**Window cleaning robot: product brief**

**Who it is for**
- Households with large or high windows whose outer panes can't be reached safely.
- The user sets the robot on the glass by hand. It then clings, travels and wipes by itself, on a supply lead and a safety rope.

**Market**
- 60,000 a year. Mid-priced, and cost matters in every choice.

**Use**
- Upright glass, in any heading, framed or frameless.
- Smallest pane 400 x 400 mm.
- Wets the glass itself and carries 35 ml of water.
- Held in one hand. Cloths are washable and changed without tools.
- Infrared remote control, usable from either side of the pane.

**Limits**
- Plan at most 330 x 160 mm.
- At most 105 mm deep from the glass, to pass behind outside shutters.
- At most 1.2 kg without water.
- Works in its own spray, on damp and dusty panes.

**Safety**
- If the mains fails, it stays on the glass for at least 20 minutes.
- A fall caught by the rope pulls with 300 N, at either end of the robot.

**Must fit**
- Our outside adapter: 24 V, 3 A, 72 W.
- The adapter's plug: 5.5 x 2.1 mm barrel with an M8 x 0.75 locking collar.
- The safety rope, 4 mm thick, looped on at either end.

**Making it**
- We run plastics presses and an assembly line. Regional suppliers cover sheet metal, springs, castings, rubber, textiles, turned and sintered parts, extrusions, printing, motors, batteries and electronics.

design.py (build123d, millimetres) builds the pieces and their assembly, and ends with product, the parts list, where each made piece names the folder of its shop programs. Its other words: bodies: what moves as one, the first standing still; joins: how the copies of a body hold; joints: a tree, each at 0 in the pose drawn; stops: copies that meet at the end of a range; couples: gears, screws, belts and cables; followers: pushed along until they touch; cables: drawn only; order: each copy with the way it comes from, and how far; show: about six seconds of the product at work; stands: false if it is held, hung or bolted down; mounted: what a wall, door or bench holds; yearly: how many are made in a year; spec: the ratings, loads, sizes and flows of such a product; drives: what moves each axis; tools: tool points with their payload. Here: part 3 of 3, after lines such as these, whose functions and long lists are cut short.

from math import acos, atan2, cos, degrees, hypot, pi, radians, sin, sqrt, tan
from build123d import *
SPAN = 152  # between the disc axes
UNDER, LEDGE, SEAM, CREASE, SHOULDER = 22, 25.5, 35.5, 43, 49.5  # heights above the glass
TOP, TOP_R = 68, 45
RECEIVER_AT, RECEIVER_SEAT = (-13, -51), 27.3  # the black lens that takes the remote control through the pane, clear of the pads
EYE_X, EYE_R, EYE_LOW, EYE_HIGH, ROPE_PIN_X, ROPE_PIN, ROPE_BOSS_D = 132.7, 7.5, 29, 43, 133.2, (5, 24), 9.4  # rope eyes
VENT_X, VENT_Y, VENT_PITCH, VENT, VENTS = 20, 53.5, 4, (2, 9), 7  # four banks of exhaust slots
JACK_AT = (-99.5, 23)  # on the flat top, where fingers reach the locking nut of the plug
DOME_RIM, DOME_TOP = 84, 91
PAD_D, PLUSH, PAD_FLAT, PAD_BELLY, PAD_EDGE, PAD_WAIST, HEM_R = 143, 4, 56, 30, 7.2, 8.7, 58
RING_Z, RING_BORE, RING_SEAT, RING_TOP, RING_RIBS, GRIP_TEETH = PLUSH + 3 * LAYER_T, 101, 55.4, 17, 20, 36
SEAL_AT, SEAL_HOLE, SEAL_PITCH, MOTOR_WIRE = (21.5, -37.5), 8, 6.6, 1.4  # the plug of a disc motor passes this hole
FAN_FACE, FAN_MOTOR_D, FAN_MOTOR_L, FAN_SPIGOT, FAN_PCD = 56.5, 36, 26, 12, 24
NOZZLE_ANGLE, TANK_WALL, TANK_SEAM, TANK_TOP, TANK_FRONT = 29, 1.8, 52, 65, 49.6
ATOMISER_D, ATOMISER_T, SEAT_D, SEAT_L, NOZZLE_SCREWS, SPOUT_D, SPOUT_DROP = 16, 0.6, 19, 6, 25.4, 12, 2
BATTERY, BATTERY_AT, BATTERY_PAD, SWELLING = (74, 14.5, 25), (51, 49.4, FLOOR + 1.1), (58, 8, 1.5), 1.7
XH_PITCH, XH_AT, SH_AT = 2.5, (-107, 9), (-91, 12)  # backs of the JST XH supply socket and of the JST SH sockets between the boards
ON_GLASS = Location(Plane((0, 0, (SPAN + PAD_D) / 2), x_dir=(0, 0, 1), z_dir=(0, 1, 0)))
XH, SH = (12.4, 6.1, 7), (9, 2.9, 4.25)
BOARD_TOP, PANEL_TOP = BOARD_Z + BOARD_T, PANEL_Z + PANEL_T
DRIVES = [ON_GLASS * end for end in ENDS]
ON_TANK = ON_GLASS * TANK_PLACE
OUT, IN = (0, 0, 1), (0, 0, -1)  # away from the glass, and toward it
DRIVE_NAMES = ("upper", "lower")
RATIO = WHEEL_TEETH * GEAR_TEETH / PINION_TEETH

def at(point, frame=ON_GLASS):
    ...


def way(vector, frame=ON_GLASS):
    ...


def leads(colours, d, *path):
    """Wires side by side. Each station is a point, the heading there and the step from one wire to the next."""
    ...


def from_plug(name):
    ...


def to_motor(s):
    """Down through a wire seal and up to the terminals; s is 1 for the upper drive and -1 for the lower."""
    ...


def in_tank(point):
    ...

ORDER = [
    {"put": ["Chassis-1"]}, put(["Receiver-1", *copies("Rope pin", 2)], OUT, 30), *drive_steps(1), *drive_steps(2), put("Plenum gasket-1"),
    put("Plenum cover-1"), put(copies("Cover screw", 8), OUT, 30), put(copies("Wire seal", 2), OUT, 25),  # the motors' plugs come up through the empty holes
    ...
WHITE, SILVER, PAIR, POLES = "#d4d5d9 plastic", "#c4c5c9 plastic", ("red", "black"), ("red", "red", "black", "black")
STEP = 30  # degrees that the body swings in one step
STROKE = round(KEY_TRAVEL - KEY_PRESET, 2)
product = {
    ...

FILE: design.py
    # Discs: greased worm 0.65 (lead angle 9.2 degrees, friction 0.08), spur stage 0.95, bearings 0.97, in all 0.6. So 1 N m at 70 rpm takes 17 of the motor's 20 mN m, and 0.85 A.
    #   The drivers limit the current to 1.65 A, which gives 2 N m. Wiping asks 0.7 to 0.85 N m, and the lip seal 0.05.
    # Fan: rated is the motor's 45 W at 70%, and peak its torque while it runs up. On the pane the wheel moves 4 l/s (pads 2.6, eye 1.2, seals 0.2) at 2.8 kPa, with 0.008 N m, for 25 W.
    "drives": [
        *({"joint": f"{name} disc", "by": [f"Disc motor-{k}", f"Disc motor shaft-{k}"], "rated": 1, "peak": 2, "speed": 6 * 7000 / RATIO, "brake": False} for k, name in enumerate(DRIVE_NAMES, 1)),
        {"joint": "fan", "by": ["Fan motor-1", "Fan motor shaft-1"], "rated": 0.015, "peak": 0.025, "speed": 6 * 20000, "brake": False},
    ],
    "tools": [{"on": "Tank-1", "at": at((0, 0, TANK_SEAM + 5), ON_TANK), "payload_kg": 0.035},  # the water
              {"on": "Pad-2", "at": at((-PAD_FLAT, 0, 0), ON_GLASS * Pos(-SPAN / 2, 0)), "payload_kg": 0}],

    # Rails
    #   24 V, 3 A: the outside adapter, by the supply socket and the inlet lead to J1 (two contacts a pole, 6 A) and a 4 A fuse. It alone feeds the disc drivers, the atomiser and the charger.
    #     At rated work: fan 1.05 + discs 2 x 0.8 + atomiser 0.07 + logic 0.03 = 2.75 A. A blocked disc takes its 1.65 A at 12 V, which is 0.82 A from the rail.
    #     In between, the controller reads the shunts and slows the discs to keep them under 1.8 A together, or 1 A when a leak drives the fan to its full 45 W. They rest while the fan runs up or the pack charges.
    #   VBUS, 24 V or 12.5 to 16.4 V, 4 A: the inlet or the battery, each through a Schottky diode. It feeds the fan and the converter.
    #   Battery, 6.5 A: J2 (two contacts a pole, 4 A, on AWG 24) with its thermistor, a 4 A fuse, and Q4 (12 A), which VBUS itself holds shut, through any reset, until the controller releases it.
    #     The fan's 25 W, with the diode and the logic, use nine tenths of its 9.6 Wh in 20 minutes. U3 charges it with 0.33 A and then 16.8 V, in two and a half hours.
    #   3.3 V, 0.5 A: the converter U2, for the controller, sensors, lamps and buzzer.
    # Loads and inputs
    #   Upper and lower disc motor, 0.85 A, 1.65 A peak: H-bridges U4 and U5 with shunts, J4 and J5, each pair through its wire seal. No brakes or encoders.
    #   Fan motor, 1.05 A at 24 V and 1.75 A on the battery; at its full 45 W, 1.9 and 3.6 A: its own driver, by J3 (two contacts a pole, 4 A, on AWG 24; speed command, speed signal).
    #     It runs unless the controller holds the command low.
    #   Atomiser: Q1 and L2 behind the fuse F3, by a blocking capacitor and J6. Infrared receiver on the glass side: by J7.
    #   Pressure sensor U7 and inertial sensor U6: on the main board's I2C bus.
    #   Key, second infrared receiver and three lamps: on the upper board, by the flat lead to J8.
    #     The key shorts the bridges' current reference, and so cuts the discs without the controller; only a press of 3 s stops the fan.
    # The inlet lead and the flat lead have a loop each, so that the shell stands on edge beside the chassis while they are plugged in.
    "cables": [
        *leads(POLES, 1.4, ((XH_AT[0] - 9.3, XH_AT[1], BOARD_TOP + XH[1] / 2), (-1, 0, 0), (0, -XH_PITCH, 0)), ((-121.5, XH_AT[1], 51), IN, (0, -2, 0)), ((-121, 0, 42), (0, -1, -0.4), (-1.5, -0.5, 0)),
               ((-117, -18, 36), (0.35, -1, -0.1), (-1.5, -0.5, 0)), ((-111, -29, 35.5), (0.6, -1, 0), (-1.3, -0.9, 0)), ((-108, -33.5, 41), OUT, (-1.3, -0.9, 0)), ((-111, -29, 46.5), (-0.6, 1, 0), (-1.3, -0.9, 0)),
               ((-116, -13, 47.5), (-0.1, 1, 0), (-1.5, 0, 0)), ((-114.5, 17, 47.5), (0.15, 1, 0.1), (-1.5, 0, 0)), ((-110.5, 24, 52.5), (0.6, 0.3, 0.8), (-1, 1.2, 0)),
               ((JACK_AT[0] - 6, JACK_AT[1], TOP - 12.2), (1, 0, 0.1), (0, 1.5, 0)), ((JACK_AT[0] - 1, JACK_AT[1], TOP - 12), (1, 0, 0), (0, 1.5, 0))),
        *leads(("red", "red", "white", "black", "black"), 1.1, *from_plug("battery"), ((-36, 12, 60), (1, 0.8, -0.2), (-0.6, 1.3, 0)), ((-2, 36, 58), (1, 0.6, 0), (-0.4, 1.3, 0)),
               ((17, 47, 53), IN, (0, 1.4, 0)), ((17, 47, BATTERY_AT[2] + BATTERY[2]), IN, (0, 1.4, 0))),
        *leads(("yellow", "blue", "black", "black", "red", "red"), 1.1, *from_plug("fan"), ((-25, 0, FAN_FACE + 4.5), (1, 0, 0), (0, 1.4, 0)), ((-FAN_MOTOR_D / 2 - 2, 0, FAN_FACE + 4.5), (1, 0, 0), (0, 1.4, 0))),
        *leads(PAIR, MOTOR_WIRE, *from_plug("upper motor"), ((-30, -28, 59), (1, -0.1, -0.1), (0, 2, 0)), ((12, -36, 57), (1, -0.2, 0), (0, 3, 0)), *to_motor(1)),
        *leads(PAIR, MOTOR_WIRE, *from_plug("lower motor"), ((-31, 23.5, 60), (1, 0.9, -0.3), (-0.6, 2, 0)), *to_motor(-1)),
        *leads(PAIR, 0.8, *from_plug("atomiser"), ((-36, 2, 58), (1, 0.8, -0.1), (0, 1.5, 0)), ((-5, 24, 58), (1, 0.3, 0), (0, 1.2, 0)), ((60, 39.5, 56), (1, 0.2, 0), (0, 1, 0)),
               ((82, 42, 56), (1, 0, 0), (0, 1, 0)), ((104, 39.3, 54), (1, -0.17, -0.1), (0, 1, 0)), ((113, 37.3, 53), (1, -0.4, -0.1), (0.4, 0.9, 0)),
               (in_tank((TANK_FRONT + 4, 6, 51.3)), (0.75, -0.62, -0.25), (0.65, 0.75, 0)), (in_tank((TANK_FRONT + SEAT_L + 1, 0, 46.5)), IN, (0.5, -0.9, 0)),
               (in_tank((TANK_FRONT + SEAT_L, 0, SEAM + ATOMISER_D / 2 - 2)), (-0.4, -0.22, -1), (0.5, -0.9, 0))),
        *leads(("white", "black", "red"), 0.8, *from_plug("receiver"), ((-36, -44, 57), (1, -0.8, -0.9), (1.2, 1.2, 0)), ((*RECEIVER_AT, 42), IN, (1.9, 0, 0)), ((*RECEIVER_AT, RECEIVER_SEAT + 5), IN, (1.9, 0, 0))),
        *leads(("red", *["grey"] * 6), 0.8, ((SH_AT[0], SH_AT[1] + 6.3, BOARD_TOP + SH[1] / 2), (0, 1, 0), (1, 0, 0)), ((-81, 31, 56.5), (1, 0, 0), (0, -1, 0)), ((-40, 31, 56.5), (1, 0, 0), (0, -1, 0)),
               ((-36.5, 31, 60), OUT, (0, -1, 0)), ((-40, 31, 63.5), (-1, 0, 0), (0, -1, 0)), ((-81, 31, 63.5), (-1, 0, 0), (0, -1, 0)), ((SH_AT[0], SH_AT[1] + 6.3, PANEL_TOP + SH[1] / 2), (0, -1, 0), (1, 0, 0))),
    ],
    "order": ORDER,
    "show": [
        {"move": {"button": STROKE}, "seconds": 0.3}, {"move": {"button": 0, "fan": 720}, "seconds": 0.5},
        {"move": {"upper disc": STEP, "lower disc": 420, "fan": 2880}, "seconds": 1.1},
        {"move": {"upper disc": -STEP, "lower disc": -210, "fan": 5760}, "seconds": 1.6},
        {"move": {"upper disc": STEP, "lower disc": 420, "fan": 8640}, "seconds": 1.6},
        {"move": {"upper disc": 0, "lower disc": 0, "fan": 10800}, "seconds": 1.1},
    ],
    "spec": {
        "size": [PAD_D, DOME_TOP, SPAN + PAD_D],
        "grams": 1050,
        "volts": 24,
        "watts": 72,
        "hot": {"Atomiser-1": 45, "Wick-1": 30},
        "flows": [{"of": "air", "bar": 0.028, "in": at((20, 10, RING_Z + 2), drive), "out": at((VENT_X, VENT_Y, 58)), "bore": 1.5} for drive in DRIVES],  # the air also seeps through the plush before it gets here
        "loads": [{"on": "Rope pin-1", "newtons": 300, "way": way((1, 0, 0)), "at": at((ROPE_PIN_X, 0, SEAM))}],  # a fall of 1 m, caught by the rope; the pads are off the pane by then
    },
}
